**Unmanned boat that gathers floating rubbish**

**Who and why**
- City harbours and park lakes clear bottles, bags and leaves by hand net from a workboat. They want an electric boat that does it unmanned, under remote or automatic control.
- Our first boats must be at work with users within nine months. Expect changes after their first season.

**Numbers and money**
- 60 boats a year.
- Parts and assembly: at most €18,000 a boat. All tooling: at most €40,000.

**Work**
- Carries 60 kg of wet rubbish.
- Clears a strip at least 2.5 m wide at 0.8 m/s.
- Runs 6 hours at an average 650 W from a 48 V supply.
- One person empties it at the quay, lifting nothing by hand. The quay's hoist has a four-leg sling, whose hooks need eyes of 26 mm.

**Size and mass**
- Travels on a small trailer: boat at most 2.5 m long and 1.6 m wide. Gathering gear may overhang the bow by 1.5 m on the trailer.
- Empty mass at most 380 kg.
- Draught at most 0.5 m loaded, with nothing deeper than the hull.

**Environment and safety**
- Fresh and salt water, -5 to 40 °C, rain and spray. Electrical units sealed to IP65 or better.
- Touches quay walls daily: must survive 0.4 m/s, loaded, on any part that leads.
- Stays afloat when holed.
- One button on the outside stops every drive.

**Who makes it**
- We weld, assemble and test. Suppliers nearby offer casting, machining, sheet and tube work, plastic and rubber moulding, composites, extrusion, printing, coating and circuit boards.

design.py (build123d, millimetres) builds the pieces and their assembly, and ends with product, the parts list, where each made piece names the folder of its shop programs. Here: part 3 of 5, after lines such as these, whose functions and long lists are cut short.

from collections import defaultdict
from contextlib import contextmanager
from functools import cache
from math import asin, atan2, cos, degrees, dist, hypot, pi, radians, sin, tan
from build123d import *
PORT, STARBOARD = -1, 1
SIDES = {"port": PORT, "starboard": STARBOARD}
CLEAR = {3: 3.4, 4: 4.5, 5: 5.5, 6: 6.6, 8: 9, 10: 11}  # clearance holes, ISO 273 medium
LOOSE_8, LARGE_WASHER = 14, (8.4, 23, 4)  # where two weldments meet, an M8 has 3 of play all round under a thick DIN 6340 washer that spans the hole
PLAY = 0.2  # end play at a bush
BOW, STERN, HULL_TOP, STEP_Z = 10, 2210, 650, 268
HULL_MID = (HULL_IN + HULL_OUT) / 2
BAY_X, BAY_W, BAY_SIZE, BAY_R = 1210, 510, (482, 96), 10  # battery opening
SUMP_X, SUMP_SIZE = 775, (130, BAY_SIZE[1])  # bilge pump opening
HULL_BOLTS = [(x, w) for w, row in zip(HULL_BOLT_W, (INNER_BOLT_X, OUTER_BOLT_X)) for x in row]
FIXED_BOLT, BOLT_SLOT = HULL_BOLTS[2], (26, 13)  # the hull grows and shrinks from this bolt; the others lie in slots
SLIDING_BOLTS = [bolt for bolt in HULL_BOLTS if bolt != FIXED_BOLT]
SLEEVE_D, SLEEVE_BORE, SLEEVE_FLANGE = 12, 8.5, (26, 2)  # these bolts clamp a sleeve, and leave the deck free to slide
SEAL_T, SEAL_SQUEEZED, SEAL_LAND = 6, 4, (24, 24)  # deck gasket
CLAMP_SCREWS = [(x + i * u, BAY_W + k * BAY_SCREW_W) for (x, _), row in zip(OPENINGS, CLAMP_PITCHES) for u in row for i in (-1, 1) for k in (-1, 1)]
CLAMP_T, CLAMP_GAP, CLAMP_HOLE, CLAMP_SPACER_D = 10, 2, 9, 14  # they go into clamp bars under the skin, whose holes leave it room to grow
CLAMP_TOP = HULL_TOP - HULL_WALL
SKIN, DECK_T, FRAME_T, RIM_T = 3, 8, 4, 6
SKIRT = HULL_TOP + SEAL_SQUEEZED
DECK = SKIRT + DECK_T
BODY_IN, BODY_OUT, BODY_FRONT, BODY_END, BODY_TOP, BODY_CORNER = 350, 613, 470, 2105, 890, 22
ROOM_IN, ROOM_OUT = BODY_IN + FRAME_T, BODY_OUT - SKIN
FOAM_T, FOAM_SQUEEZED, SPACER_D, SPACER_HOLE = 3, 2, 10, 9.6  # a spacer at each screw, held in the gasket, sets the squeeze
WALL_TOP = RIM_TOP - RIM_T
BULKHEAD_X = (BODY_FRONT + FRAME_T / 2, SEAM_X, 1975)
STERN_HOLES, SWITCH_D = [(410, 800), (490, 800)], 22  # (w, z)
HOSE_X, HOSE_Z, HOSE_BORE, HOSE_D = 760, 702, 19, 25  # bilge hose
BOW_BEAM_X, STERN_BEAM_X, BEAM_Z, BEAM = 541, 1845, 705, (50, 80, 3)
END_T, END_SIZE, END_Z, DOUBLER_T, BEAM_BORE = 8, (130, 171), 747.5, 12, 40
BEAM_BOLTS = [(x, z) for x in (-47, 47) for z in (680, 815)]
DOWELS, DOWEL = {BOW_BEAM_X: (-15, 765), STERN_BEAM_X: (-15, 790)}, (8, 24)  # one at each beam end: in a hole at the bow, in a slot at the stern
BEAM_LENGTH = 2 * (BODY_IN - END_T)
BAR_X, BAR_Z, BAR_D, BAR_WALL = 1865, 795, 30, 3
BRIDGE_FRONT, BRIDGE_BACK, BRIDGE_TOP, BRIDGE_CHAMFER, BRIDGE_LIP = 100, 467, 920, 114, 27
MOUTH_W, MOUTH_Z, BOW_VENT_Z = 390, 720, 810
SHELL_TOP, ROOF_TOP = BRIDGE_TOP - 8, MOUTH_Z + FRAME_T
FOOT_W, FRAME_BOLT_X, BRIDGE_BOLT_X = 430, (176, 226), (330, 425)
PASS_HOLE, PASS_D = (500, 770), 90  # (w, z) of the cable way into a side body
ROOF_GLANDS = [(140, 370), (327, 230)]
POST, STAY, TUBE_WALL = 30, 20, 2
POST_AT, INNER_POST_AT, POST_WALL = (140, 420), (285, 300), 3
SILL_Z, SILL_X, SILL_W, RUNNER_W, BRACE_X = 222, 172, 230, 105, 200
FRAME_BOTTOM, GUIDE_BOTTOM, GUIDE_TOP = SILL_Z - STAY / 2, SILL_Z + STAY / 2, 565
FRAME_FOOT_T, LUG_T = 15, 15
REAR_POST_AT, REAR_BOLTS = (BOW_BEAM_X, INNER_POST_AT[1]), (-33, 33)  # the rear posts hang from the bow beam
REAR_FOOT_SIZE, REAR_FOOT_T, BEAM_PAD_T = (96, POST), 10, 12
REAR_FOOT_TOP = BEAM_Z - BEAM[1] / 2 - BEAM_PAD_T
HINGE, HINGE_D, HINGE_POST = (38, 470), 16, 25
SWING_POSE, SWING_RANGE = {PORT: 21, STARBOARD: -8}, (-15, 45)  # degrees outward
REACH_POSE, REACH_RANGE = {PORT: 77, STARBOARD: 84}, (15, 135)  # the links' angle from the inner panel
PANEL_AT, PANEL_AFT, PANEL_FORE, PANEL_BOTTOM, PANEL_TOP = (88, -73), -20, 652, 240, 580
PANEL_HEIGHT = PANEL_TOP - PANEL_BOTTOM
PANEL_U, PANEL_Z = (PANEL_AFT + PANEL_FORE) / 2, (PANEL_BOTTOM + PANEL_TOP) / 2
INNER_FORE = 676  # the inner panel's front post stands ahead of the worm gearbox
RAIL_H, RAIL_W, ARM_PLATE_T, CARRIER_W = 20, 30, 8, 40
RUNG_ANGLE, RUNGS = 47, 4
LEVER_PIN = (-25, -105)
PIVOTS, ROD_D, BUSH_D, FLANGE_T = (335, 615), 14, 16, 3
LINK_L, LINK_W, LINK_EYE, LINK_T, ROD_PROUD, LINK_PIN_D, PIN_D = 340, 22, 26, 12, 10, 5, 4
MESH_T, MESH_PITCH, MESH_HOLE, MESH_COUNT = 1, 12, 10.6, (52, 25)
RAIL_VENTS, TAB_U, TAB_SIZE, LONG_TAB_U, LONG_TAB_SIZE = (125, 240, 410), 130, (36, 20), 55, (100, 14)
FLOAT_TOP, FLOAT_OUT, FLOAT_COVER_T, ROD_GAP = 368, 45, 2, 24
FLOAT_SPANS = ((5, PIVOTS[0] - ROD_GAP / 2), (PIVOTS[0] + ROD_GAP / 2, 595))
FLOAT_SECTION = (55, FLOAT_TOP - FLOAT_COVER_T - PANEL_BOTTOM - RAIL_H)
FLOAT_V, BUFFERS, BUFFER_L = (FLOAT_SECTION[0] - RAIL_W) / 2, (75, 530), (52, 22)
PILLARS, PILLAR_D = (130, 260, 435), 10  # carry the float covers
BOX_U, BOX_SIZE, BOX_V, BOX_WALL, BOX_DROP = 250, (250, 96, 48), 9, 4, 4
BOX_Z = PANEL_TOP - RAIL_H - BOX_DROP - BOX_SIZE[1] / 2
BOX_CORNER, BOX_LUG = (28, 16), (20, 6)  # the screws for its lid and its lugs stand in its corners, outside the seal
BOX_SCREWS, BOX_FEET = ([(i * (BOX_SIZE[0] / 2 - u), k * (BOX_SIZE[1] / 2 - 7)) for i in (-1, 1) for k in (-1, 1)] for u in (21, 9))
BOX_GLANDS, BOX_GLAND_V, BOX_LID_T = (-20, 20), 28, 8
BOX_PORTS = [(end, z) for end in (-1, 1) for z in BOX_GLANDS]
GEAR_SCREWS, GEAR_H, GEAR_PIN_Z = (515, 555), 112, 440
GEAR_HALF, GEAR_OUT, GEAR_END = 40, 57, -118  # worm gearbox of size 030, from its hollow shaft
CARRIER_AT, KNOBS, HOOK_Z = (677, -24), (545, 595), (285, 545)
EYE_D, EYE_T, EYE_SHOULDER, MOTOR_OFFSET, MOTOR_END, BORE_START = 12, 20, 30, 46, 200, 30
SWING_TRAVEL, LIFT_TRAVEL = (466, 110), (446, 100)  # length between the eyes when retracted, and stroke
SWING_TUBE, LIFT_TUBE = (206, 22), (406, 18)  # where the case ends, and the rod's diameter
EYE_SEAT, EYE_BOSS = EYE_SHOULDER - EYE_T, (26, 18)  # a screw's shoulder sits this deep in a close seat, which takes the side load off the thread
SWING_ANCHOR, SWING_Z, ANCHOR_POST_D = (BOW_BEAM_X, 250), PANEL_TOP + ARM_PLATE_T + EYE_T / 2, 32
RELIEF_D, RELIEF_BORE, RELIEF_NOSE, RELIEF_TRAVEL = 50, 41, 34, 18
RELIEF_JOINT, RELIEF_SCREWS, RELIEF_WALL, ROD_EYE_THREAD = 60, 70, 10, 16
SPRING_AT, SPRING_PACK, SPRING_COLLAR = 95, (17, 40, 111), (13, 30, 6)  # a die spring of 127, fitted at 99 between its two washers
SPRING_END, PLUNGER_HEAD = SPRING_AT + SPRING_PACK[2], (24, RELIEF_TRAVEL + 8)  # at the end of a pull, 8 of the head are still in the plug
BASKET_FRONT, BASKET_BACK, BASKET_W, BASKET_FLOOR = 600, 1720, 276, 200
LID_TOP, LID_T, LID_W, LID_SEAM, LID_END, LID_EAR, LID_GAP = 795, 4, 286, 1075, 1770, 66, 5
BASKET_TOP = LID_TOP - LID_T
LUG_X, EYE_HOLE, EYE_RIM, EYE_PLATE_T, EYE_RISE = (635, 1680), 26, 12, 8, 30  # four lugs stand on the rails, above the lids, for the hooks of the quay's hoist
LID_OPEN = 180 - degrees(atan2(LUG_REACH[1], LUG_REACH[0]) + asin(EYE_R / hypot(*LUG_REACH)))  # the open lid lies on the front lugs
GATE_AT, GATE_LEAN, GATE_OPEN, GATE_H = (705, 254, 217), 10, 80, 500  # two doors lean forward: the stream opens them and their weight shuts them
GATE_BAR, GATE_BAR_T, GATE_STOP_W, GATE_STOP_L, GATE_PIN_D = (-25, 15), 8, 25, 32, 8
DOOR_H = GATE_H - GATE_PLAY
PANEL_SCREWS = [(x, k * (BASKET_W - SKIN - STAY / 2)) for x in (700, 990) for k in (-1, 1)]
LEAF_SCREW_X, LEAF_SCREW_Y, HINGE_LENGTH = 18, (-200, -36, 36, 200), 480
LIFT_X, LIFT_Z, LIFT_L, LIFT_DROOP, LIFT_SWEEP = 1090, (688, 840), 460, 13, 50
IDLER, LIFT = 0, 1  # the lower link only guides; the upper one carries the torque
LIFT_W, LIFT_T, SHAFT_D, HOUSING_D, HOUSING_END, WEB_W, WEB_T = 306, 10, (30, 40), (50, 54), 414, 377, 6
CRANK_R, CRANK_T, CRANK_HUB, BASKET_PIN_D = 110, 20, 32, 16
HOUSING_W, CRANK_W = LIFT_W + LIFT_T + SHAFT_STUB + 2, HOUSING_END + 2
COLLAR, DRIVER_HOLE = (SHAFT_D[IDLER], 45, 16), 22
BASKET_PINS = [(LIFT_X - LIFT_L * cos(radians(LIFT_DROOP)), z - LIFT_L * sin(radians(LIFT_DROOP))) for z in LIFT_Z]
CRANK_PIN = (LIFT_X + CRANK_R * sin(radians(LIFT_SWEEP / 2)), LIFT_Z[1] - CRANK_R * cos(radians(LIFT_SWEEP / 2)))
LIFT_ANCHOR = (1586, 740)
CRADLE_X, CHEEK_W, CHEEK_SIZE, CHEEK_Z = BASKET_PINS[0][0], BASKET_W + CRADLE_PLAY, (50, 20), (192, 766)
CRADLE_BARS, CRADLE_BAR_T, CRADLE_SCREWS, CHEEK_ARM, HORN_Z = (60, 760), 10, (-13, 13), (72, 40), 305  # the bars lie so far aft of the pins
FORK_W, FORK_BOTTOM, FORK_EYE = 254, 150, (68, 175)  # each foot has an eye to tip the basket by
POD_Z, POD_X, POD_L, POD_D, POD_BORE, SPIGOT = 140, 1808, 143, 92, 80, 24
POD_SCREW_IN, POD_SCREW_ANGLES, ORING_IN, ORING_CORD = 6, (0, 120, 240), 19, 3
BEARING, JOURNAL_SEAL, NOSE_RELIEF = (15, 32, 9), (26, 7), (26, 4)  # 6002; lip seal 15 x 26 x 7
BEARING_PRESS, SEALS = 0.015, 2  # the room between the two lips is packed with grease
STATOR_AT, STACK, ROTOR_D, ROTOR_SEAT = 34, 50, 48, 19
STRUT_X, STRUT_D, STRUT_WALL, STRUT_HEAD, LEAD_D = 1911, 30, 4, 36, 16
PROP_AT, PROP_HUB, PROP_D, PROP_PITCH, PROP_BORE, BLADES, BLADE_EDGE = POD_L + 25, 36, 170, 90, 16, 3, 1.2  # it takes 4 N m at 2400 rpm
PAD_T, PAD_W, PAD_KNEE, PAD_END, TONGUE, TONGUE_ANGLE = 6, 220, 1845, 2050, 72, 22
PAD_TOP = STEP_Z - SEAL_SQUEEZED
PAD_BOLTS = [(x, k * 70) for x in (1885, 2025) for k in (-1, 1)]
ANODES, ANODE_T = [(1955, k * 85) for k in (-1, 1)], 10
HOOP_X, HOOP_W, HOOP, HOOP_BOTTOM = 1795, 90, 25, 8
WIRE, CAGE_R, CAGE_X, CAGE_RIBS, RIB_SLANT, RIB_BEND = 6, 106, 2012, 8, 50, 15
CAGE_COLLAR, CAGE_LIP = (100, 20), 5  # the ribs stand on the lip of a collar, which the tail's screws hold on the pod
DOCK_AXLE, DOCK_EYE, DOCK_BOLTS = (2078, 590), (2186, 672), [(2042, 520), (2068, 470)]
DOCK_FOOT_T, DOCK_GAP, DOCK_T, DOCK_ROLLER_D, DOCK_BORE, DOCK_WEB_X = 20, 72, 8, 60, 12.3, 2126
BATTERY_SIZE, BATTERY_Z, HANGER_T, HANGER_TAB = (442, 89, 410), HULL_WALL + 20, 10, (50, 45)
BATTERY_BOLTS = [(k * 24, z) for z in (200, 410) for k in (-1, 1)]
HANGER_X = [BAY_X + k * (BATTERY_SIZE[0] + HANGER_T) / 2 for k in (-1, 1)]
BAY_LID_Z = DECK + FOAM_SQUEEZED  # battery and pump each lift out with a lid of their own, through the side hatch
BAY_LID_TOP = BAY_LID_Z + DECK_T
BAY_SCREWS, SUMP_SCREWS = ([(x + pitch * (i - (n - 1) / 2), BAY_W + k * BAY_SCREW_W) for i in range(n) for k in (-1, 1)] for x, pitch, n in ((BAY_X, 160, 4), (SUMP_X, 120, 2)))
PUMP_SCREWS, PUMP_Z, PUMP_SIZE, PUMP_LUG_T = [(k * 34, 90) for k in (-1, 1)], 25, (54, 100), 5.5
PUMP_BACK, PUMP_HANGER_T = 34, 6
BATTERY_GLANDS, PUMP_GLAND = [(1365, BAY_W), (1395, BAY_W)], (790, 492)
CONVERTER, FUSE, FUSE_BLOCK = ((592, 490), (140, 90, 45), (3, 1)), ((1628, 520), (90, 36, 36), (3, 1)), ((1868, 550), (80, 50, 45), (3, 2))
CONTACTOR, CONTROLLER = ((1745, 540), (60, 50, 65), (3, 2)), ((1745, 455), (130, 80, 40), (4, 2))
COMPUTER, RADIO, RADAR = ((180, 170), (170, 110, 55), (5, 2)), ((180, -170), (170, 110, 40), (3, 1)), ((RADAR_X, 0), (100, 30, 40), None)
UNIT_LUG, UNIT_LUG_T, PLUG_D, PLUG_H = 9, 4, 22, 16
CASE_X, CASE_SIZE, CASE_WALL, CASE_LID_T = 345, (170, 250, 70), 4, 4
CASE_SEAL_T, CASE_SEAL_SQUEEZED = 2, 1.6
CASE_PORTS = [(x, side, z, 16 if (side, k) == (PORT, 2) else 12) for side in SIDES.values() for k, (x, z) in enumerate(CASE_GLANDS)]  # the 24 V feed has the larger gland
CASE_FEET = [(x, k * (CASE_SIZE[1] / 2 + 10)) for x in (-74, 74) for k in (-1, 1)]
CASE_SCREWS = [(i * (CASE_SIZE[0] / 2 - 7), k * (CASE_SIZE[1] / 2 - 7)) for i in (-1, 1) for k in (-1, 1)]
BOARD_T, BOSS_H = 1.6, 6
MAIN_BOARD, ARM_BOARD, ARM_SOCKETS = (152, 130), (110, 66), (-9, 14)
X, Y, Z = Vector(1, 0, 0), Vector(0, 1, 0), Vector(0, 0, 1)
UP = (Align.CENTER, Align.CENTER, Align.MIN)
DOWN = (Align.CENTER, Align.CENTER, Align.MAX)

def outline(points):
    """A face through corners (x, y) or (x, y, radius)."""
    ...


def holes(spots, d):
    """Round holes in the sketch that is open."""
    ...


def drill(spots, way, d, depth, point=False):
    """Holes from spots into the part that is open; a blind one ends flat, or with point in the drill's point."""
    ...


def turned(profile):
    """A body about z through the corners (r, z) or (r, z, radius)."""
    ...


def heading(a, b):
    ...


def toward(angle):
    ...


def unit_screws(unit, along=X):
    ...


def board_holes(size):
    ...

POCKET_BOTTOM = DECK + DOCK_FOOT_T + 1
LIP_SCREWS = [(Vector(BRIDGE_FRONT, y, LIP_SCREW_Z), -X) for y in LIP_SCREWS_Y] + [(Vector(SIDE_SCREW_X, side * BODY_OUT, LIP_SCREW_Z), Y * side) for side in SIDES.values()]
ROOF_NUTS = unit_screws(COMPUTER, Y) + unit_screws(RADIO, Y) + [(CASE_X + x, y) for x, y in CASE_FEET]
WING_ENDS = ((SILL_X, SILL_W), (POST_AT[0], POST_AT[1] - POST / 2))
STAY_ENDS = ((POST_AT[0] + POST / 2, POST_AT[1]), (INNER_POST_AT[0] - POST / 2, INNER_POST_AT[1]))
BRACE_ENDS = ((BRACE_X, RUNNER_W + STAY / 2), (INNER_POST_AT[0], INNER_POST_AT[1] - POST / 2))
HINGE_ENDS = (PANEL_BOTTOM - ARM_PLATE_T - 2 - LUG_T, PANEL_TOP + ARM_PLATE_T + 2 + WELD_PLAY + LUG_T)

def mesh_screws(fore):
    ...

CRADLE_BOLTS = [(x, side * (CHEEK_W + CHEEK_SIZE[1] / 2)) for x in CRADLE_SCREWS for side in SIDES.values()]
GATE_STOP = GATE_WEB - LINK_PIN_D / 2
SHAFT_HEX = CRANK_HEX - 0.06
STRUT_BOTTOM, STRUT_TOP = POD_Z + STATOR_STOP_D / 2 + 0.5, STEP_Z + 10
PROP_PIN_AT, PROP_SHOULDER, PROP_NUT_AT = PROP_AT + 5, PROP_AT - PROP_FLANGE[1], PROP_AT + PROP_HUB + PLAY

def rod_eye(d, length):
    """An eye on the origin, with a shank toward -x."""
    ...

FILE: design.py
def make_swing_rod():
    """z = 0 is its tapped end."""
    r, length = SWING_TUBE[1] / 2, SWING_TRAVEL[0] - SPRING_END - SPRING_COLLAR[2] - BORE_START - 2
    return turned([(0, 16), (6, 16), (6, 0), (r - 0.5, 0), (r, 0.5), (r, length), (0, length)])


def make_rod_eye():
    with BuildPart() as eye:
        add(rod_eye(18, RELIEF_NOSE))
        with Locations(Plane.YZ.offset(-RELIEF_NOSE)):
            Cylinder(6, ROD_EYE_THREAD, align=DOWN)
    return eye.part


GEAR_MOTOR_V, GEAR_MOTOR_END = 30, -195


def make_gearmotor_case():
    """z is the hollow shaft's axis, x runs along the panel."""
    with BuildPart() as case:
        extrude(outline([(GEAR_END, -14.5, 4), (-GEAR_HALF, -14.5), (-GEAR_HALF, -GEAR_HALF, 8), (GEAR_HALF, -GEAR_HALF, 8), (GEAR_HALF, GEAR_OUT, 10), (GEAR_END, GEAR_OUT, 4)]), amount=GEAR_H / 2, both=True)
        with Locations(Plane((GEAR_END, GEAR_MOTOR_V, 0), z_dir=-X)):
            Cylinder(28, GEAR_END - GEAR_MOTOR_END, align=UP)
            Cylinder(13, GEAR_END - GEAR_MOTOR_END + 9, align=UP)  # its bearing cap
        with BuildSketch(Plane.XZ.offset(GEAR_HALF)):  # the screws of its cover
            with GridLocations(54, 88, 2, 2):
                Circle(4)
        extrude(amount=2)
        Cylinder(11.05, GEAR_H, mode=Mode.SUBTRACT)
        Cylinder(13, 20.4, mode=Mode.SUBTRACT)
        for end in (-1, 1):
            drill([(u - PIVOTS[1], 0, end * GEAR_H / 2) for u in GEAR_SCREWS], -Z * end, 6, 13)
    return case.part


GEAR_Z = PANEL_TOP - RAIL_H - GEAR_H / 2


def make_gearmotor_shaft():
    low, hub, high = GEAR_PIN_Z - 7 - GEAR_Z, -GEAR_H / 2 - 1, GEAR_H / 2 - 2
    with BuildPart() as shaft:
        add(turned([(ROD_D / 2, low), (12, low), (12, hub), (11, hub), (11, -10), (12.8, -10), (12.8, 10), (11, 10), (11, high), (ROD_D / 2, high)]))
        drill([(0, -12, GEAR_PIN_Z - GEAR_Z)], Y, LINK_PIN_D, 24)
    return shaft.part


def make_wall_sensor():
    with BuildPart() as sensor:
        extrude(outline([(KNOBS[0] - 35, -14, 4), (KNOBS[1] + 16, -14, 4), (KNOBS[1] + 16, 52, 6), (KNOBS[0] - 35, 52, 6)]), amount=17, both=True)
        for end in (-1, 1):
            drill([(u, 0, end * 17) for u in KNOBS], -Z * end, 8, 14)
    return sensor.part


def hinge_leaf(way, knuckles):
    """One leaf of the lid's hinge, whose axis is y."""
    pitch = HINGE_LENGTH / 5
    with BuildPart() as leaf:
        with Locations((way * (LID_GAP + 13), 0, -LID_T)):
            Box(26, HINGE_LENGTH, 4, align=DOWN)
        for k in knuckles:
            with BuildSketch(Plane.XZ.offset(k * pitch)):
                Circle(4)
                add(outline([(0, 0), (way * 4, 0), (way * 4, -LID_T), (way * (LID_GAP + 1), -LID_T), (way * (LID_GAP + 1), -LID_T - 4), (0, -LID_T - 4)]))
            extrude(amount=pitch / 2 - PLAY, both=True)
        with Locations(Plane.XZ):
            Cylinder(2 if way < 0 else 2.05, HINGE_LENGTH - 2 * PLAY, mode=Mode.ADD if way < 0 else Mode.SUBTRACT)
        drill([(way * LEAF_SCREW_X, y, -LID_T) for y in LEAF_SCREW_Y], -Z, 4, 4)
    return leaf.part


def make_fixed_leaf():
    return hinge_leaf(-1, (-2, 0, 2))


def make_moving_leaf():
    return hinge_leaf(1, (-1, 1))


def make_stator():
    bore = ROTOR_D / 2 + 0.75
    return turned([(bore, 0), (bore + 2, 0), (bore + 2, -8), (36, -8, 3), (36, 0), (POD_BORE / 2 - 0.03, 0), (POD_BORE / 2 - 0.03, STACK), (36, STACK), (36, STACK + 8, 3),
                   (bore + 2, STACK + 8), (bore + 2, STACK), (bore, STACK)])

def make_control_case():
    length, width, height = CASE_SIZE
    with BuildPart() as case:
        with BuildSketch():
            RectangleRounded(length, width, 8)
        extrude(amount=height)
        with BuildSketch(Plane.XY.offset(CASE_WALL)):
            RectangleRounded(length - 2 * CASE_WALL, width - 2 * CASE_WALL, 4)
            holes(CASE_SCREWS, 12)
        extrude(amount=height, mode=Mode.SUBTRACT)
        with BuildSketch():
            with Locations(*CASE_FEET):
                RectangleRounded(16, 24, 3)
            holes(CASE_FEET, CLEAR[5])
        extrude(amount=UNIT_LUG_T)
        with Locations(*[(x, y, CASE_WALL) for x, y in board_holes(MAIN_BOARD)]):
            Cylinder(3.5, BOSS_H, align=UP)
        drill([(x, y, CASE_WALL + BOSS_H) for x, y in board_holes(MAIN_BOARD)], -Z, 3, BOSS_H + 1)
        drill([(x, y, height) for x, y in CASE_SCREWS], -Z, 4, 12)
        for x, side, z, d in CASE_PORTS:
            drill([(x, side * width / 2, z)], -Y * side, d, CASE_WALL)
    return case.part


def make_control_case_seal():
    length, width, _ = CASE_SIZE
    with BuildPart() as seal:
        with BuildSketch():
            RectangleRounded(length, width, 8)
            RectangleRounded(length - 2 * CASE_WALL, width - 2 * CASE_WALL, 4, mode=Mode.SUBTRACT)
            with Locations(*CASE_SCREWS):
                Circle(6)
            holes(CASE_SCREWS, CLEAR[4])
        extrude(amount=CASE_SEAL_T)
    return seal.part


def make_control_case_lid():
    with BuildPart() as lid:
        with BuildSketch():
            RectangleRounded(*CASE_SIZE[:2], 8)
            holes(CASE_SCREWS, CLEAR[4])
        extrude(amount=CASE_LID_T)
    return lid.part


def box_room(grow):
    """The inside of the driver box, so much larger."""
    (x, y), (a, b) = ((BOX_SIZE[0] / 2 - u + grow, BOX_SIZE[1] / 2 - v + grow) for u, v in ((BOX_WALL, BOX_WALL), BOX_CORNER))
    quarter = [(x, b, 2 + grow), (a, b, 5 - grow), (a, y, 2 + grow)]
    half = quarter + [(-u, v, r) for u, v, r in quarter[::-1]]
    return outline(half + [(u, -v, r) for u, v, r in half[::-1]])


def box_track(wide):
    """The course of its seal, along the middle of its wall."""
    with BuildSketch() as track:
        add(box_room((BOX_WALL + wide) / 2))
        add(box_room((BOX_WALL - wide) / 2), mode=Mode.SUBTRACT)
    return track.sketch


def make_driver_box():
    """Open toward +z."""
    length, height, depth = BOX_SIZE
    with BuildPart() as box:
        with BuildSketch():
            RectangleRounded(length, height, 8)
            holes(BOX_FEET, CLEAR[4])
        extrude(amount=depth)
        extrude(Plane.XY.offset(BOX_WALL) * box_room(0), amount=depth, dir=Z, mode=Mode.SUBTRACT)
        drill([(x, y, BOX_WALL) for x, y in BOX_FEET], Z, 8.5, depth)
        drill([(x, y, depth) for x, y in BOX_SCREWS], -Z, 4, 12)
        with Locations(*[(x, y, BOX_WALL) for x, y in board_holes(ARM_BOARD)]):
            Cylinder(3.5, BOSS_H, align=UP)
        drill([(x, y, BOX_WALL + BOSS_H) for x, y in board_holes(ARM_BOARD)], -Z, 3, BOSS_H + 1)
        for end, y in BOX_PORTS:
            drill([(end * length / 2, y, BOX_GLAND_V)], -X * end, 12, BOX_WALL)
    return box.part


def make_box_seal():
    with BuildPart() as seal:
        extrude(box_track(1.8), amount=CASE_SEAL_T, dir=Z)
    return seal.part


def make_box_lid():
    with BuildPart() as lid:
        with BuildSketch():
            RectangleRounded(*BOX_SIZE[:2], 8)
            holes(BOX_SCREWS, CLEAR[4])
        extrude(amount=BOX_LID_T)
        chamfer(lid.faces().sort_by(Axis.Z)[-1].outer_wire().edges(), 2)
        extrude(box_room(-0.5), amount=BOX_LID_T - BOX_WALL, dir=Z, mode=Mode.SUBTRACT)
        extrude(box_track(2.8), amount=CASE_SEAL_SQUEEZED, dir=Z, mode=Mode.SUBTRACT)
    return lid.part


# ---------------------------------------------------------------- layout, in the order of assembly

class Frame:
    """Axes to lay pieces out in. Port and starboard frames are mirror images, so one layout serves both sides."""

    def __init__(self, origin, a, b):
        self.origin, self.a, self.b = Vector(origin), Vector(a), Vector(b)

    def way(self, v):
        v = Vector(v)
        return self.a * v.X + self.b * v.Y + Z * v.Z

    def point(self, *p):
        return self.origin + self.way(p)

    def moved(self, p, angle=0, back=1):
        return Frame(self.point(*p), self.way(toward(angle)) * back, self.way(toward(angle + 90)))

    def lay(self, p, x=X, y=Y):
        """The place of a piece that is symmetric about its XY plane."""
        return Location(Plane(self.point(*p), x_dir=self.way(x), z_dir=self.way(x).cross(self.way(y))))

    def stand(self, p, z=Z, x=None):
        """The place of a piece that is symmetric about its XZ plane."""
        x = x or (Z if abs(Vector(z).Z) < 0.5 else X)
        return Location(Plane(self.point(*p), x_dir=self.way(x), z_dir=self.way(z)))


BOAT = Frame((0, 0, 0), X, Y)
PLACES, BODIES, JOINS, BENCHES, CABLES = defaultdict(list), defaultdict(list), [], [[]], []
JOINTS, LOOPS, DRIVES, LIMBS, STOPS, SPRINGS, MOTOR_ENDS = [], [], [], [], [], [], {}


def coming(way, travel):
    """How a step's pieces get to their place: from one way, along a list of moves, or in place."""
    return {"in_place": way} if isinstance(way, str) else {"path": way} if isinstance(way, list) else {"from": way, "travel": travel}


def put(piece, places, way=Z, travel=400, body="boat", **joins):
    """One step: copies of a piece come from that way, or along a list of moves. way=None adds them to the step before; weld=[...] and the like join them."""
    copies = []
    for place in places if isinstance(places, list) else [places]:
        PLACES[piece].append(place)
        copies.append(f"{piece}-{len(PLACES[piece])}")
    BODIES[body] += copies
    JOINS.extend([copy, other, kind] for kind, others in joins.items() for other in ([others] if isinstance(others, str) else others) for copy in copies)
    if way is None:
        BENCHES[-1][-1]["put"] += copies
    else:
        BENCHES[-1].append({"put": list(copies), **coming(way, travel)})
    return copies if isinstance(places, list) else copies[0]


def fit(piece, frame, spots, out, body="boat", travel=30, via=(), **joins):
    """Screws and other round parts that go in along their own axis, which points out; via leads on to the open."""
    way = [frame.way(move) for move in (out * travel, *via)] if via else frame.way(out)
    return put(piece, [frame.stand(spot, out) for spot in spots], way, travel, body, **joins)


@contextmanager
def group(name, way, travel=0):
    """What is built aside and then fitted as one."""
    BENCHES.append([])
    yield
    steps = BENCHES.pop()
    BENCHES[-1] += [{"group": name, "steps": steps}, {"put": ["@" + name], **coming(way, travel)}]


def hinge(name, on, moves, at, axis, **more):
    JOINTS.append({"name": name, "type": "hinge", "on": on, "moves": moves, "at": at, "axis": axis, **more})


def slide(name, on, moves, at, axis, **more):
    JOINTS.append({"name": name, "type": "slide", "on": on, "moves": moves, "at": at, "axis": axis, **more})


def side_frame(side):
    return Frame((0, 0, 0), X, Y * side)


def arm_frames(side):
    """The frames of an arm's root hinge, inner panel and outer panel."""
    arm = side_frame(side).moved(HINGE, -SWING_POSE[side], back=-1)
    inner = arm.moved(PANEL_AT)
    return arm, inner, inner.moved(X * PIVOTS[0] + toward(REACH_POSE[side]) * LINK_L)


def lay_thruster(name, side):
    f, rotor = side_frame(side), f"{name} propeller"
    mid = f.moved((0, HULL_MID))
    pod = lambda z, way=X: mid.stand((POD_X + z, 0, POD_Z), way, -Z)
    with group(f"{name} thruster", -Z, 300):
        pad = put("Thruster pad", mid.stand((0, 0, 0)))
        strut = put("Pod strut", mid.stand((STRUT_X, 0, STRUT_BOTTOM)), Z, 150, weld=pad)
        put("Pod tube", pod(0), -Z, 150, weld=strut)
        posts = put("Hoop post", [mid.lay((HOOP_X, k * HOOP_W, HOOP_BOTTOM), Z, X) for k in (-1, 1)], -Z, 250, weld=pad)
        put("Hoop bar", mid.lay((HOOP_X, HOOP / 2 - HOOP_W, HOOP_BOTTOM + HOOP / 2), Y, X), -Z, 100, weld=posts)
        for piece, z in (("Anode", 0), ("Nylon-patch screw M5x16", ANODE_T)):
            fit(piece, mid, [(x, y, PAD_TOP - PAD_T - z) for x, y in ANODES], -Z, travel=300)
        stator = put("Thruster stator", pod(STATOR_AT), -X, 200, glue=f"Pod tube-{len(PLACES['Pod tube'])}")
        with group(f"{name} pod tail", X, 150):
            tail = put("Pod tail", pod(POD_L))
            put("Pod O-ring", pod(POD_L - ORING_IN), -X)
            for k in reversed(range(SEALS)):
                put("Shaft seal", pod(POD_L - SPIGOT + BEARING[2] + 1 + k * JOURNAL_SEAL[1]), -X, 40, press=tail)
            put("Thruster bearing", pod(POD_L - SPIGOT), -X, 40, press=tail)
        with group(f"{name} rotor", -X, 300):
            shaft = put("Propeller shaft", pod(0), body=rotor)
            magnets = put("Thruster rotor", pod(STATOR_AT), -X, 100, rotor, glue=shaft)
        with group(f"{name} pod nose", -X, 150):
            nose = put("Pod nose", pod(0, -X))
            put("Pod O-ring", pod(ORING_IN), X)
            put("Thruster bearing", pod(SPIGOT - BEARING[2]), X, 40, press=nose)
        put("Propeller sleeve", pod(PROP_AT), X, 100, rotor)
        fit("Spring pin 4x30", mid, [(POD_X + PROP_PIN_AT, 0, POD_Z)], Y, rotor, 40, press=shaft)
        radial = lambda angle: Vector(0, sin(radians(angle)), -cos(radians(angle)))
        with group(f"{name} cage", X, 250):
            collar = put("Cage collar", pod(0))
            ribs = put("Cage rib", [mid.stand((POD_X, 0, POD_Z), X, radial(360 * (k + 0.5) / CAGE_RIBS)) for k in range(CAGE_RIBS)], X, 150, weld=collar)
            put("Cage ring", pod(CAGE_X - POD_X), X, 50, weld=ribs)
        for out in map(radial, POD_SCREW_ANGLES):
            for screw, z, d in (("M4x12", POD_SCREW_IN, POD_D), ("M4x16", POD_L - POD_SCREW_IN, CAGE_COLLAR[0])):
                put(f"Nylon-patch screw {screw}", mid.stand(Vector(POD_X + z, 0, POD_Z) + out * d / 2, out, X), mid.way(out), 20)
        put(f"{name.title()} propeller", pod(PROP_AT), X, 100, rotor)
        put("Washer M10", pod(PROP_NUT_AT), X, 30, rotor)
        put("Lock nut M10", pod(PROP_NUT_AT + 2), X, 30, rotor)
        fit("Lead gland", mid, [(STRUT_X, 0, STRUT_TOP)], Z)
    fit("Nylon-patch screw M8x20", mid, [(x, y, PAD_TOP - PAD_T) for x, y in PAD_BOLTS], -Z)
    hinge(rotor, "boat", rotor, mid.point(POD_X, 0, POD_Z), -X * side)
    DRIVES.append({"joint": rotor, "by": [stator, magnets], "rated": 4, "peak": 7.5, "speed": 14400})


LINK_KINDS = ("Idler", "Lift")


def lay_side_body(name, side):
    """The welded side body. It is a drained space: what stands in it is sealed by itself."""
    f = side_frame(side)
    out = f.way(Y)
    deck = put(f"{name.title()} deck plate", f.lay((0, 0, SKIRT + DECK_T / 2)))
    inner = put("Inner wall", f.lay((0, BODY_IN + FRAME_T / 2, 0), X, Z), -out, weld=deck)
    doublers = put("Doubler", [f.lay((x, ROOM_IN + DOUBLER_T / 2, 0), X, Z) for x in (BOW_BEAM_X, STERN_BEAM_X)], weld=inner)
    web = put("Lift web", f.lay((0, WEB_W, 0), X, Z), weld=deck)
    housings = [put(f"{kind} housing", f.stand((LIFT_X, HOUSING_END, z), -Y), -out, 150, weld=[inner, web]) for kind, z in zip(LINK_KINDS, LIFT_Z)]
    put("Anchor lug", f.stand((LIFT_ANCHOR[0], CRANK_W + CRANK_T / 2, LIFT_ANCHOR[1]), -Y, Z), weld=deck)
    bulkheads = put("Bulkhead", [f.lay((x, 0, 0), Y, Z) for x in BULKHEAD_X], weld=[deck, inner])
    outer = put(f"{name.title()} outer wall", Location(), out + X, weld=[deck, inner, *bulkheads])
    put("Dock pocket", f.lay((0, 0, (POCKET_BOTTOM + WALL_TOP) / 2)), weld=outer)
    put("Rim", f.lay((0, 0, WALL_TOP + RIM_T / 2)), weld=[inner, outer])
    for housing, kind, z in zip(housings, LINK_KINDS, LIFT_Z):
        fit(f"{kind} shaft bush", f, [(LIFT_X, HOUSING_W, z)], -Y, travel=40, press=housing)
        fit(f"{kind} shaft bush", f, [(LIFT_X, HOUSING_END, z)], Y, travel=70, via=[Z * 250], press=housing)
    for doubler, (beam, (x, z)) in zip(doublers, DOWELS.items()):
        fit("Beam dowel", f, [(beam + x, ROOM_IN + DOUBLER_T, z)], -Y, press=doubler)
    fit("Deck grommet", f, [(STRUT_X, HULL_MID, SKIRT)], Z, snap=deck)
    fit("Skin fitting", f, [(HOSE_X, BODY_IN, HOSE_Z)], -Y, travel=60)
    fit("Fitting nut", f, [(HOSE_X, ROOM_IN, HOSE_Z)], Y, travel=90, via=[Z * 250])


@contextmanager
def bay_lid(f, name, kind, screws):
    """A lid on its gasket. With what hangs from it, it lifts straight out through the side hatch."""
    put(f"{kind} gasket", f.lay((0, 0, DECK + FOAM_T / 2)), Z, 260)
    fit("Gasket spacer", f, [(*spot, DECK) for spot in screws], Z)
    with group(f"{name} {kind.lower()}", Z, 900):
        yield put(f"{kind} lid", f.lay((0, 0, BAY_LID_Z + DECK_T / 2)))
    fit("Nylon-patch screw M5x16", f, [(*spot, BAY_LID_TOP) for spot in screws], Z)


def lay_battery(name, side):
    f = side_frame(side)
    with bay_lid(f, name, "Battery", BAY_SCREWS) as lid:
        put("Battery hanger", [f.lay((x, BAY_W, 0), Y, Z) for x in HANGER_X], -Z, 100, weld=lid)
        fit("Gland M16", f, [(*spot, BAY_LID_TOP) for spot in BATTERY_GLANDS], Z)
        battery = put("Battery", f.stand((BAY_X, BAY_W, BATTERY_Z)), -Z, 450)
        put("Battery pad", f.stand((BAY_X, BAY_W, BATTERY_Z)), -Z, 50, glue=battery)
        for x, way in zip(HANGER_X, (-X, X)):
            fit("Nylon-patch screw M8x20", f, [(x + way.X * HANGER_T / 2, BAY_W + y, z) for y, z in BATTERY_BOLTS], way)


def lay_pump(name, side):
    f, face = side_frame(side), SUMP_X + PUMP_BACK
    with bay_lid(f, name, "Pump", SUMP_SCREWS) as lid:
        put("Pump hanger", f.lay((face + PUMP_HANGER_T / 2, BAY_W, 0), Y, Z), -Z, 100, weld=lid)
        fit("Gland M12", f, [(*PUMP_GLAND, BAY_LID_TOP)], Z)
        put("Hose elbow", f.stand((HOSE_X, BAY_W, BAY_LID_TOP), Z, -Y), Z, 60)
        fit("Fitting nut", f, [(HOSE_X, BAY_W, BAY_LID_Z)], -Z, travel=50)
        put("Bilge pump", f.stand((face, BAY_W, PUMP_Z), Z, -X), -X, 100)
        fit("Nylon-patch screw M5x12", f, [(face - PUMP_LUG_T, BAY_W + y, z) for y, z in PUMP_SCREWS], -X)


def lay_washed_screws(screw, frame, spots, z, out=Z, body="boat"):
    fit("Large washer M8", frame, [(*spot, z) for spot in spots], out, body)
    fit(screw, frame, [(*spot, z + out.Z * LARGE_WASHER[2]) for spot in spots], out, body)


def lay_clamps(f):
    """They go in through the battery opening, and up under the hull's skin."""
    across, along = (BAY_SIZE[1] / 2 + SEAL_LAND[1]) / 2, (BAY_SIZE[0] / 2 + SEAL_LAND[0]) / 2
    for piece, x, end, shift in (("Pump clamp", SUMP_X, 1, BAY_X - SUMP_X), *(("Battery clamp", BAY_X, end, -end * along) for end in (-1, 1))):
        for k in (-1, 1):
            put(piece, f.lay((x, BAY_W, CLAMP_TOP - CLAMP_T / 2), X * end, Y * k), [Z * -30, f.way(Y * -k * across), X * shift, Z * 100])


def lay_hull(name, side):
    f = side_frame(side)
    with group(f"{name} half", f.way(Y), 500):
        hull = put(f"{name.title()} hull", Location())
        fit("Hull boss", f, [(x, w, HULL_TOP) for x, w in HULL_BOLTS], Z, weld=hull)
        fit("Hull boss", f, [(x, HULL_MID + y, STEP_Z) for x, y in PAD_BOLTS], -Z, weld=hull)
        fit("Hull conduit", f, [(STRUT_X, HULL_MID, STEP_Z)], Z, travel=400, weld=hull)
        lay_clamps(f)
        put(f"{name.title()} hull foam", Location(), "poured")
        lay_thruster(name, side)
        put("Deck gasket", f.lay((0, 0, HULL_TOP + SEAL_T / 2)), Z, 50)
        fit("Deck spacer", f, [(*spot, HULL_TOP) for spot in CLAMP_SCREWS], Z)
        with group(f"{name} side body", Z, 700):
            lay_side_body(name, side)
        lay_washed_screws("Nylon-patch screw M8x25", f, [FIXED_BOLT], DECK)
        fit("Deck sleeve", f, [(*spot, SKIRT) for spot in SLIDING_BOLTS], Z)
        fit("Nylon-patch screw M8x25", f, [(*spot, DECK + PLAY + SLEEVE_FLANGE[1]) for spot in SLIDING_BOLTS], Z)
        fit("Nylon-patch countersunk screw M5x30", f, [(*spot, DECK) for spot in CLAMP_SCREWS], Z, travel=40)
        lay_lift_links(name, side)
        lay_lift_drive(name, side)
        lay_battery(name, side)
        lay_pump(name, side)
        lay_side_electrics(side)
        lay_dock_bracket(name, side)


def lay_actuator(piece, travel, name, frame, anchor, eye, rod, motor_way, pin_way, way):
    """A screw actuator from an anchor on the boat toward an eye; rod is the place of its rod. Gives its case and rod."""
    along = (eye - anchor).normalized()
    across = along.cross(pin_way)
    across *= 1 if across.dot(motor_way) > 0 else -1
    pair = [put(f"{piece} case", frame.lay(anchor, along, across), way, body=f"{name} case"), put(f"{piece} rod", rod, None, body=f"{name} rod")]
    out = (eye - anchor).length - travel[0]
    hinge(f"{name} anchor", "boat", f"{name} case", frame.point(*anchor), frame.way(pin_way), range=[-3, 3])
    slide(f"{name} stroke", f"{name} case", f"{name} rod", frame.point(*(anchor + along * MOTOR_END)), frame.way(along), range=[-out, travel[1] - out])
    MOTOR_ENDS[f"{name} case"] = [frame.point(*(anchor + along * reach + across * MOTOR_OFFSET)) for reach in (MOTOR_END + 45, MOTOR_END)]
    return pair


LINK_WAY, CRANK_WAY = (Vector(x - LIFT_X, 0, z - LIFT_Z[1]).normalized() for x, z in (BASKET_PINS[1], CRANK_PIN))


def lay_lift_links(name, side):
    """Both links of a side are pinned to their cheek on the bench, and go into the housings together."""
    f = side_frame(side)
    with group(f"{name} lift links", f.way(-Y), 200):
        put("Cradle cheek", f.lay((CRADLE_X, CHEEK_W + CHEEK_SIZE[1] / 2, 0), X, Z), body="cradle")
        for level, kind, z, (x, pin) in zip(("lower", "upper"), LINK_KINDS, LIFT_Z, BASKET_PINS):
            body = f"{name} {level} link"
            with group(body, f.way(Y), 50):
                link = put(f"{kind} link", f.lay((LIFT_X, LIFT_W + LIFT_T / 2, z), LINK_WAY, LINK_WAY.cross(Y)), body=body)
                put(f"{kind} shaft", f.stand((LIFT_X, LIFT_W, z), Y, CRANK_WAY), f.way(Y), 50, body, weld=link)
                fit("Basket bush", f, [(x, LIFT_W, pin)], -Y, body, press=link)
            fit("Basket pin screw", f, [(x, CHEEK_W + CHEEK_SIZE[1], pin)], Y, "cradle", 50)
            hinge("lift" if body == "port upper link" else body, "boat", body, f.point(LIFT_X, LIFT_W, z), Y, range=[0, LIFT_SWEEP])
            if body == "port upper link":
                hinge("basket pivot", body, "cradle", f.point(x, LIFT_W, pin), -Y, range=[0, LIFT_SWEEP])
            else:
                LOOPS.append({"between": [body, "cradle"], "at": f.point(x, LIFT_W, pin), "axis": Y})
    put("Shaft collar", f.stand((LIFT_X, CRANK_W, LIFT_Z[0]), Y, Z), [f.way(Y * 50), Z * 300], body=f"{name} lower link")
    fit("Collar screw", f, [(LIFT_X, CRANK_W + COLLAR[2] / 2, LIFT_Z[0] + SHAFT_D[IDLER] / 2 + 7.98)], Z, f"{name} lower link", 15, [Y * 50, Z * 300])


def lay_lift_drive(name, side):
    """The actuator lies inboard of its crank, clear of the battery; its screws go in from the tunnel."""
    f, link, drive, hub = side_frame(side), f"{name} upper link", f"{name} lift actuator", Vector(LIFT_X, CRANK_W + CRANK_T / 2, LIFT_Z[1])
    anchor, eye = (Vector(x, CRANK_W - EYE_T / 2, z) for x, z in (LIFT_ANCHOR, CRANK_PIN))
    way = [f.way(move) for move in (X * -50, Y * 100, X * -100, Z * 250)]
    actuator = lay_actuator("Lift actuator", LIFT_TRAVEL, drive, f, anchor, eye, f.lay(eye, eye - anchor, Z), Z, Y, way)
    LOOPS.append({"between": [f"{drive} rod", link], "at": f.point(*eye), "axis": Y})
    # 4.5 kN on a lever of 99 or more; together they lift a full basket whose drains are clogged.
    # Each turns the upper link of its own side, and a self-locking screw is its brake
    DRIVES.append({"joint": "lift", "by": actuator, "rated": 445, "peak": 500, "speed": 1.8, "brake": True})
    put("Lift crank", f.stand(hub, -Y, CRANK_WAY), [f.way(Y * 50), Z * 250], body=link)
    put("Crank screw", f.stand(hub - CRANK_WAY * SHAFT_HEX / 2, -CRANK_WAY, Y), -CRANK_WAY, 120, link)
    for (x, z), body in ((LIFT_ANCHOR, "boat"), (CRANK_PIN, link)):
        fit("Eye screw", f, [(x, CRANK_W + EYE_SEAT, z)], -Y, body, 110)


def lay_unit(piece, frame, unit, z, along=X):
    put(piece, frame.stand((*unit[0], z), Z, along), Z, 260)
    fit("Nylon-patch screw M5x10" if z == DECK else "Nylon-patch screw M5x16", frame, [(*spot, z + UNIT_LUG_T) for spot in unit_screws(unit, along)], Z)


def lay_side_electrics(side):
    f = side_frame(side)
    for piece, unit in (("Converter 24 V" if side == PORT else "Converter 12 V", CONVERTER), ("Main fuse", FUSE), ("Fuse block", FUSE_BLOCK), ("Contactor", CONTACTOR), ("Thruster controller", CONTROLLER)):
        lay_unit(piece, f, unit, DECK)
    for piece, spot in zip(("Isolator", "Charge socket" if side == PORT else "Stop button"), STERN_HOLES):
        fit(piece, f, [(BODY_END, *spot)], X, travel=70)
        fit("Panel nut M22", f, [(BODY_END - SKIN, *spot)], -X, travel=70, via=[Z * 200])


def lay_dock_bracket(name, side):
    f, top, body = side_frame(side), DECK + DOCK_FOOT_T, f"{name} dock roller"
    with group(f"{name} dock bracket", f.way(Y), 250):
        foot = put("Dock foot", f.lay((0, 0, DECK + DOCK_FOOT_T / 2)))
        web = put("Dock web", f.lay((DOCK_WEB_X, DOCK_AXLE[1] - 8, top + DOCK_GAP / 2), Y, Z), weld=foot)
        put("Dock arm", f.lay((0, 0, top + DOCK_GAP + DOCK_T / 2)), weld=web)
        put("Dock roller", f.stand((*DOCK_AXLE, top + 0.2)), f.way(Y), 100, body)
        fit("Dock axle screw", f, [(*DOCK_AXLE, top)], Z, travel=110)
    fit("Washer M8", f, [(*spot, top) for spot in DOCK_BOLTS], Z, travel=250)
    fit("Nylon-patch screw M8x30", f, [(*spot, top + 1.6) for spot in DOCK_BOLTS], Z, travel=250)
    hinge(body, "boat", body, f.point(*DOCK_AXLE, top), Z)


def lay_beams():
    for name, x in (("bow beam", BOW_BEAM_X), ("stern beam", STERN_BEAM_X)):
        with group(name, Y, 300):
            beam = put(name.capitalize(), BOAT.lay((x, -BEAM_LENGTH / 2, BEAM_Z), Y, X))
            if x == BOW_BEAM_X:
                fit("Anchor post", BOAT, [(x, side * SWING_ANCHOR[1], SWING_Z + EYE_T / 2) for side in SIDES.values()], Z, weld=beam)
                BENCHES[-1][-1].update({"from": -Z, "travel": 150})
                put("Beam pad", [side_frame(side).lay((*REAR_POST_AT, REAR_FOOT_TOP + BEAM_PAD_T / 2)) for side in SIDES.values()], -Z, 50, weld=beam)
            plates = [put("End plate", BOAT.lay((x, side * (BODY_IN - END_T / 2), 0), X, Z), Y * side, 50, weld=beam) for side in SIDES.values()]
            if x == STERN_BEAM_X:
                put("Stern bar", BOAT.stand((BAR_X, -BEAM_LENGTH / 2, BAR_Z), Y, -Z), weld=plates)
        lay_beam_bolts(x, PORT)


def lay_beam_bolts(beam, side):
    fit("Nylon-patch screw M10x25", side_frame(side), [(beam + x, BODY_IN - END_T, z) for x, z in BEAM_BOLTS], -Y)


def lay_bow_frame():
    flat = lambda f, ends: f.lay((*ends[0], SILL_Z), toward(heading(*ends)), toward(heading(*ends) + 90))
    with group("bow frame", -X, 700):
        sill = put("Sill", flat(BOAT, ((SILL_X, -SILL_W), (SILL_X, SILL_W))))
        runners = put("Runner", [BOAT.lay((SILL_X + STAY / 2, side * RUNNER_W, SILL_Z)) for side in SIDES.values()], weld=sill)
        rear = put("Rear sill", BOAT.lay((BOW_BEAM_X, POST / 2 - INNER_POST_AT[1], SILL_Z), Y, X), weld=runners)
        for side, runner in zip(SIDES.values(), runners):
            f = side_frame(side)
            wing = put("Sill wing", flat(f, WING_ENDS), weld=sill)
            post = put("Frame post", f.lay((*POST_AT, FRAME_BOTTOM), Z, X), weld=wing)
            stay = put("Frame stay", flat(f, STAY_ENDS), weld=post)
            brace = put("Frame brace", flat(f, BRACE_ENDS), weld=runner)
            inner = put("Inner post", f.lay((*INNER_POST_AT, FRAME_BOTTOM), Z, X), weld=[stay, brace])
            hanger = put("Rear post", f.lay((*REAR_POST_AT, FRAME_BOTTOM), Z, X), weld=rear)
            put("Guide plate", f.lay((0, 0, (GUIDE_TOP + GUIDE_BOTTOM) / 2)), weld=[post, inner, hanger])
            put("Rear foot", f.lay((*REAR_POST_AT, REAR_FOOT_TOP - REAR_FOOT_T / 2)), weld=hanger)
            put("Hinge lug", [f.lay((0, 0, z)) for z in (HINGE_ENDS[0] + LUG_T / 2, HINGE_ENDS[1] - LUG_T / 2)], -X, 100, weld=post)
            put("Frame foot", f.lay((0, 0, SKIRT - FRAME_FOOT_T / 2)), weld=post)
    lay_washed_screws("Nylon-patch screw M8x25", BOAT, [(BOW_BEAM_X + x, side * REAR_POST_AT[1]) for x in REAR_BOLTS for side in SIDES.values()], REAR_FOOT_TOP - REAR_FOOT_T, -Z)


def lay_bridge():
    with group("bridge", Z, 400):
        roof = put("Bridge roof", Location())
        wall = put("Bridge wall", BOAT.lay((BRIDGE_BACK - FRAME_T / 2, 0, 0), Y, Z), X, 100, weld=roof)
        shell = put("Bridge shell", Location(), -X, 500, weld=[roof, wall])
        fit("Rivet nut M5", BOAT, [(*spot, ROOF_TOP) for spot in ROOF_NUTS], Z, crimp=roof)
        for spot, out in LIP_SCREWS:
            fit("Rivet nut M4", BOAT, [spot], out, crimp=shell)
            fit("Lip spacer", BOAT, [spot], out, glue=shell)
        fit("Cover vent", BOAT, [(BRIDGE_FRONT, 0, BOW_VENT_Z)], -X)
        fit("Thin nut M12", BOAT, [(BRIDGE_FRONT + SKIN, 0, BOW_VENT_Z)], X, via=[Z * 150])
        fit("Wall grommet", BOAT, [(BRIDGE_BACK - FRAME_T, side * PASS_HOLE[0], PASS_HOLE[1]) for side in SIDES.values()], X, snap=wall)
        fit("Gland M12", BOAT, [(x, side * w, ROOF_TOP) for side in SIDES.values() for x, w in ROOF_GLANDS], Z)
    for screw, places in (("Nylon-patch screw M8x30", FRAME_BOLT_X), ("Nylon-patch screw M8x16", BRIDGE_BOLT_X)):
        lay_washed_screws(screw, BOAT, [(x, side * FOOT_W) for side in SIDES.values() for x in places], DECK + FRAME_T)
    case = BOAT.moved((CASE_X, 0, ROOF_TOP))
    with group("control case", Z, 300):
        put("Control case", case.stand((0, 0, 0)))
        put("Main board", case.stand((0, 0, CASE_WALL + BOSS_H)), Z, 100)
        fit("Nylon-patch screw M3x8", case, [(x, y, CASE_WALL + BOSS_H + BOARD_T) for x, y in board_holes(MAIN_BOARD)], Z)
        for x, side, z, d in CASE_PORTS:
            fit(f"Gland M{d}", case, [(x, side * CASE_SIZE[1] / 2, z)], Y * side)
        put("Control case seal", case.stand((0, 0, CASE_SIZE[2])), Z, 50)
        put("Control case lid", case.stand((0, 0, CASE_SIZE[2] + CASE_SEAL_SQUEEZED)), Z, 50)
        fit("Nylon-patch screw M4x12", case, [(x, y, CASE_SIZE[2] + CASE_SEAL_SQUEEZED + CASE_LID_T) for x, y in CASE_SCREWS], Z)
    fit("Nylon-patch screw M5x16", case, [(x, y, UNIT_LUG_T) for x, y in CASE_FEET], Z)
    lay_unit("Navigation computer", BOAT, COMPUTER, ROOF_TOP, Y)
    lay_unit("Radio unit", BOAT, RADIO, ROOF_TOP, Y)


GATE_AFT, GATE_UP = (Vector(cos(radians(angle)), 0, sin(radians(angle))) for angle in (GATE_LEAN, GATE_LEAN + 90))


def gate_point(aft, w, up):
    """A point so far aft of the doors' hinge lines and above the gate's sill."""
    return Vector(GATE_AT[0], w, GATE_AT[2]) + GATE_AFT * aft + GATE_UP * up


def lay_gate(bars, walls):
    ends, stops = ((0, GATE_UP), (GATE_H, -GATE_UP)), []
    for bar, (up, inward) in zip(bars, ends):
        spots = [gate_point(GATE_STOP, side * GATE_STOP_W, up) + inward * (GATE_STOP_L / 2 - GATE_BAR_T) for side in SIDES.values()]
        stops += put("Spring pin 5x32", [BOAT.stand(spot, inward, Y) for spot in spots], inward, 40, "basket", press=bar)
    for (name, side), wall, stop in zip(SIDES.items(), walls, stops):
        f, body = side_frame(side), f"{name} gate"
        with group(body, [GATE_AFT * 150, f.way(Y * -20), Z * 650]):
            door = put("Gate door", f.lay(gate_point(0, GATE_AT[1], DOOR_H / 2), -Y, GATE_AFT), body=body)
            for up, inward in ((0, GATE_UP), (DOOR_H, -GATE_UP)):
                put("Gate bush", f.stand(gate_point(0, GATE_AT[1], up) + inward * 2, -inward, Y), -inward, 20, body, press=door)
        for piece, (up, inward) in zip(("Gate screw", "Long gate screw"), ends):
            put(piece, f.stand(gate_point(0, GATE_AT[1], up), inward, Y), [inward * 40, GATE_AFT * 150, f.way(Y * -20), Z * 650], body="basket")
        hinge(body, "basket", body, f.point(*gate_point(0, GATE_AT[1], GATE_H / 2)), GATE_UP * side, range=[0, GATE_OPEN], holds_by="load")
        STOPS.extend([{"joint": body, "at": 0, "between": [door, stop]}, {"joint": body, "at": GATE_OPEN, "between": [door, wall]}])

def lay_basket():
    """Raised clear of the water, the basket is hoisted off its cradle and tipped out ashore."""
    inside = BASKET_W - SKIN
    bars = [CRADLE_X + x for x in CRADLE_BARS]
    put("Cradle bar", [BOAT.lay((x, 0, CHEEK_Z[0] - CRADLE_BAR_T / 2)) for x in bars], -Z, 100, "cradle")
    lay_washed_screws("Nylon-patch screw M8x30", BOAT, [(bar + x, y) for bar in bars for x, y in CRADLE_BOLTS], CHEEK_Z[0] - CRADLE_BAR_T, -Z, "cradle")
    with group("basket", Z, 800):
        floor = put("Basket floor", Location(), body="basket")
        walls, rails = [], []
        for side in SIDES.values():
            f = side_frame(side)
            walls.append(put("Basket side", f.lay((0, BASKET_W - SKIN / 2, 0), X, Z), f.way(Y), 100, "basket", weld=floor))
            rails.append(put("Basket rail", f.stand((BASKET_FRONT, inside - STAY / 2, BASKET_TOP - STAY / 2)), Z, 100, "basket", weld=[walls[-1], floor]))
            put("Basket foot", [f.lay((x, FORK_W, 0), X, Z) for x in bars], -Z, 100, "basket", weld=floor)
            put("Lifting lug", [f.lay((x, inside - EYE_PLATE_T / 2, BASKET_TOP), X, Z) for x in LUG_X], Z, 100, "basket", weld=rails[-1])
        ties = (BASKET_FRONT + STAY / 2, LID_SEAM - 50, BASKET_BACK - SKIN - STAY / 2)
        put("Basket tie", [BOAT.lay((x, STAY - inside, BASKET_TOP - STAY / 2), Y, X) for x in ties], Z, 100, "basket", weld=rails)
        frame = put("Gate bar", [BOAT.lay(gate_point(0, 0, up), GATE_AFT, Y) for up in (-GATE_BAR_T / 2, GATE_H + GATE_BAR_T / 2)], -X, 200, "basket", weld=walls)
        for side, rail in zip(SIDES.values(), rails):
            fit("Rivet nut M4", side_frame(side), [(x, y, BASKET_TOP) for x, y in PANEL_SCREWS if y > 0], Z, "basket", crimp=rail)
        lay_gate(frame, walls)
    slide("hoist", "cradle", "basket", (CRADLE_X, 0, CHEEK_Z[1]), Z, range=[0, CHEEK_Z[1] - FORK_BOTTOM], after={"lift": LIFT_SWEEP}, loose=True, holds_by="hand")  # it only stands there; the operator hoists it
    STOPS.append({"joint": "hoist", "at": 0, "between": ["Basket foot-1", "Cradle bar-1"]})
    with group("deck panels", Z, 150):
        put("Lid hinge, fixed leaf", Pos(LID_SEAM, 0, LID_TOP), body="basket")
        put("Lid hinge, moving leaf", Pos(LID_SEAM, 0, LID_TOP), None, body="lid")
        for piece, body, way in (("Deck panel", "basket", -1), ("Basket lid", "lid", 1)):
            put(piece, Pos(0, 0, LID_TOP), Z, 50, body)
            fit("Nylon-patch countersunk screw M4x8", BOAT, [(LID_SEAM + way * LEAF_SCREW_X, y, LID_TOP) for y in LEAF_SCREW_Y], Z, body)
    fit("Nylon-patch countersunk screw M4x12", BOAT, [(x, y, LID_TOP) for x, y in PANEL_SCREWS], Z, "basket")
    hinge("lid", "basket", "lid", (LID_SEAM, 0, LID_TOP), -Y, range=[0, LID_OPEN], after={"lift": LIFT_SWEEP}, holds_by="hand")
    STOPS.extend([{"joint": "lid", "at": 0, "between": ["Basket lid-1", "Basket rail-1"]}, {"joint": "lid", "at": LID_OPEN, "between": ["Basket lid-1", "Lifting lug-1"]}])


def lay_panel_frame(p, fore, bottom_rail, top_rail, body):
    """The mitred frame of a panel. Gives its rails and posts."""
    bottom = put(bottom_rail, p.lay((0, 0, PANEL_BOTTOM + RAIL_H / 2), X, Z), body=body)
    posts = put("Panel post", [p.lay((u + way.X * RAIL_H / 2, 0, PANEL_BOTTOM + RAIL_H / 2), Z, way) for u, way in ((PANEL_AFT, X), (fore, -X))], body=body, weld=bottom)
    top = put(top_rail, p.lay((0, 0, PANEL_TOP - RAIL_H / 2), X, -Z), Z, 100, body, weld=posts)
    return bottom, top, posts


def lay_panel_fittings(p, fore, screen, bottom, top, body):
    inboard, shelf = -RAIL_W / 2 - MESH_T, PANEL_BOTTOM + RAIL_H
    fit("Rod bush", p, [(u, 0, PANEL_TOP) for u in PIVOTS], Z, body, press=top)
    fit("Rod bush", p, [(u, 0, PANEL_BOTTOM) for u in PIVOTS], -Z, body, press=bottom)
    for piece, (start, end) in zip(("Long float", "Short float"), FLOAT_SPANS):
        with group(f"{body} {piece.lower()}", p.way(Y), 100):
            put(piece, p.lay((0, FLOAT_V, shelf + FLOAT_SECTION[1] / 2)), body=body)
            put("Float pillar", [p.stand((u, 0, shelf)) for u in PILLARS if start < u < end], Z, 120, body)
    fit("Nylon-patch screw M5x10", p, [(u, 0, shelf - TUBE_WALL) for u in PILLARS], -Z, body, 40)
    put(body.replace("panel", "float cover").capitalize(), p.stand((0, 0, 0)), p.way(Y), 100, body)
    fit("Nylon-patch screw M5x10", p, [(u, 0, FLOAT_TOP) for u in PILLARS], Z, body, 20, [Y * 100])
    put(screen, p.lay((0, inboard + MESH_T / 2, PANEL_Z), X, Z), p.way(-Y), 100, body)
    fit("Mesh screw", p, [(u, inboard, PANEL_Z + z) for u, z in mesh_screws(fore)], -Y, body)


def lay_inner_panel(name, arm, p):
    body, way = f"{name} inner panel", toward(-RUNG_ANGLE)
    across = toward(90 - RUNG_ANGLE)
    bottom, top, posts = lay_panel_frame(p, INNER_FORE, "Inner bottom rail", "Inner top rail", body)
    levels = [PANEL_BOTTOM + STAY / 2 + k * (PANEL_HEIGHT - STAY) / (RUNGS - 1) for k in range(RUNGS)]
    rungs = put("Rung", [arm.lay(way * HINGE_POST / 2 + Z * z, way, across) for z in levels], arm.way(-way), 100, body, weld=posts[0])
    post = put("Hinge post", arm.lay((0, 0, PANEL_BOTTOM), Z, way), arm.way(-way), 100, body, weld=rungs)
    lever = put("Arm lever", arm.lay((0, 0, PANEL_TOP + ARM_PLATE_T / 2)), Z, 100, body, weld=[post, top])
    put("Eye boss", arm.stand((*LEVER_PIN, PANEL_TOP - EYE_BOSS[1])), -Z, 100, body, weld=lever)
    gusset = put("Arm gusset", arm.lay((0, 0, PANEL_BOTTOM - ARM_PLATE_T / 2)), -Z, 100, body, weld=[post, bottom])
    put("Long rail tab", p.lay((LONG_TAB_U, 0, PANEL_TOP - RAIL_H), X, Z), p.way(Y), 100, body, weld=top)
    put("Box lug", [p.lay((BOX_U + u, BOX_V - BOX_LUG[1] / 2, BOX_Z), X, Z) for u, _ in BOX_FEET[::2]], p.way(Y), 100, body, weld=top)
    fit("Hinge bush", arm, [(0, 0, PANEL_TOP + ARM_PLATE_T)], Z, body, press=lever)
    fit("Hinge bush", arm, [(0, 0, PANEL_BOTTOM - ARM_PLATE_T)], -Z, body, press=gusset)
    lay_panel_fittings(p, INNER_FORE, "Inner mesh", bottom, top, body)
    for piece, z in (("Buffer", PANEL_BOTTOM + RAIL_H / 2), ("Short buffer", PANEL_TOP - RAIL_H / 2)):
        fit(piece, p, [(u, RAIL_W / 2, z) for u in BUFFERS], Y, body, 70)
    out = p.way(Y)
    on_box = lambda spots, v: [(BOX_U + u, BOX_V + v, BOX_Z + z) for u, z in spots]
    in_box = lambda v: p.stand((BOX_U, BOX_V + v, BOX_Z), Y, X)
    with group(f"{name} driver box", out, 150):
        put("Driver box", in_box(0), body=body)
        put("Arm board", in_box(BOX_WALL + BOSS_H), out, 80, body)
        fit("Nylon-patch screw M3x8", p, on_box(board_holes(ARM_BOARD), BOX_WALL + BOSS_H + BOARD_T), Y, body)
        for piece, (end, z) in zip(("Box vent", *["Gland M12"] * 3), BOX_PORTS):
            fit(piece, p, on_box([(end * BOX_SIZE[0] / 2, z)], BOX_GLAND_V), X * end, body)
    fit("Nylon-patch screw M4x12", p, on_box(BOX_FEET, BOX_WALL), Y, body, 70)
    put("Box seal", in_box(BOX_SIZE[2]), out, 30, body)
    put("Box lid", in_box(BOX_SIZE[2]), out, 30, body)
    fit("Nylon-patch screw M4x16", p, on_box(BOX_SCREWS, BOX_SIZE[2] + BOX_LID_T), Y, body)
    case = put("Reach gearmotor case", p.lay((PIVOTS[1], 0, GEAR_Z)), out, 150, body)
    shaft = put("Reach gearmotor shaft", p.stand((PIVOTS[1], 0, GEAR_Z), Z, toward(REACH_POSE[SIDES[name]])), None, body=f"{name} fore link")
    fit("Nylon-patch screw M6x12", p, [(u, 0, PANEL_TOP - RAIL_H + TUBE_WALL) for u in GEAR_SCREWS], Z, body, 40)
    DRIVES.append({"joint": f"{name} reach", "by": [case, shaft], "rated": 30, "peak": 40, "speed": 20, "brake": True})  # the self-locking worm is its brake
    return shaft
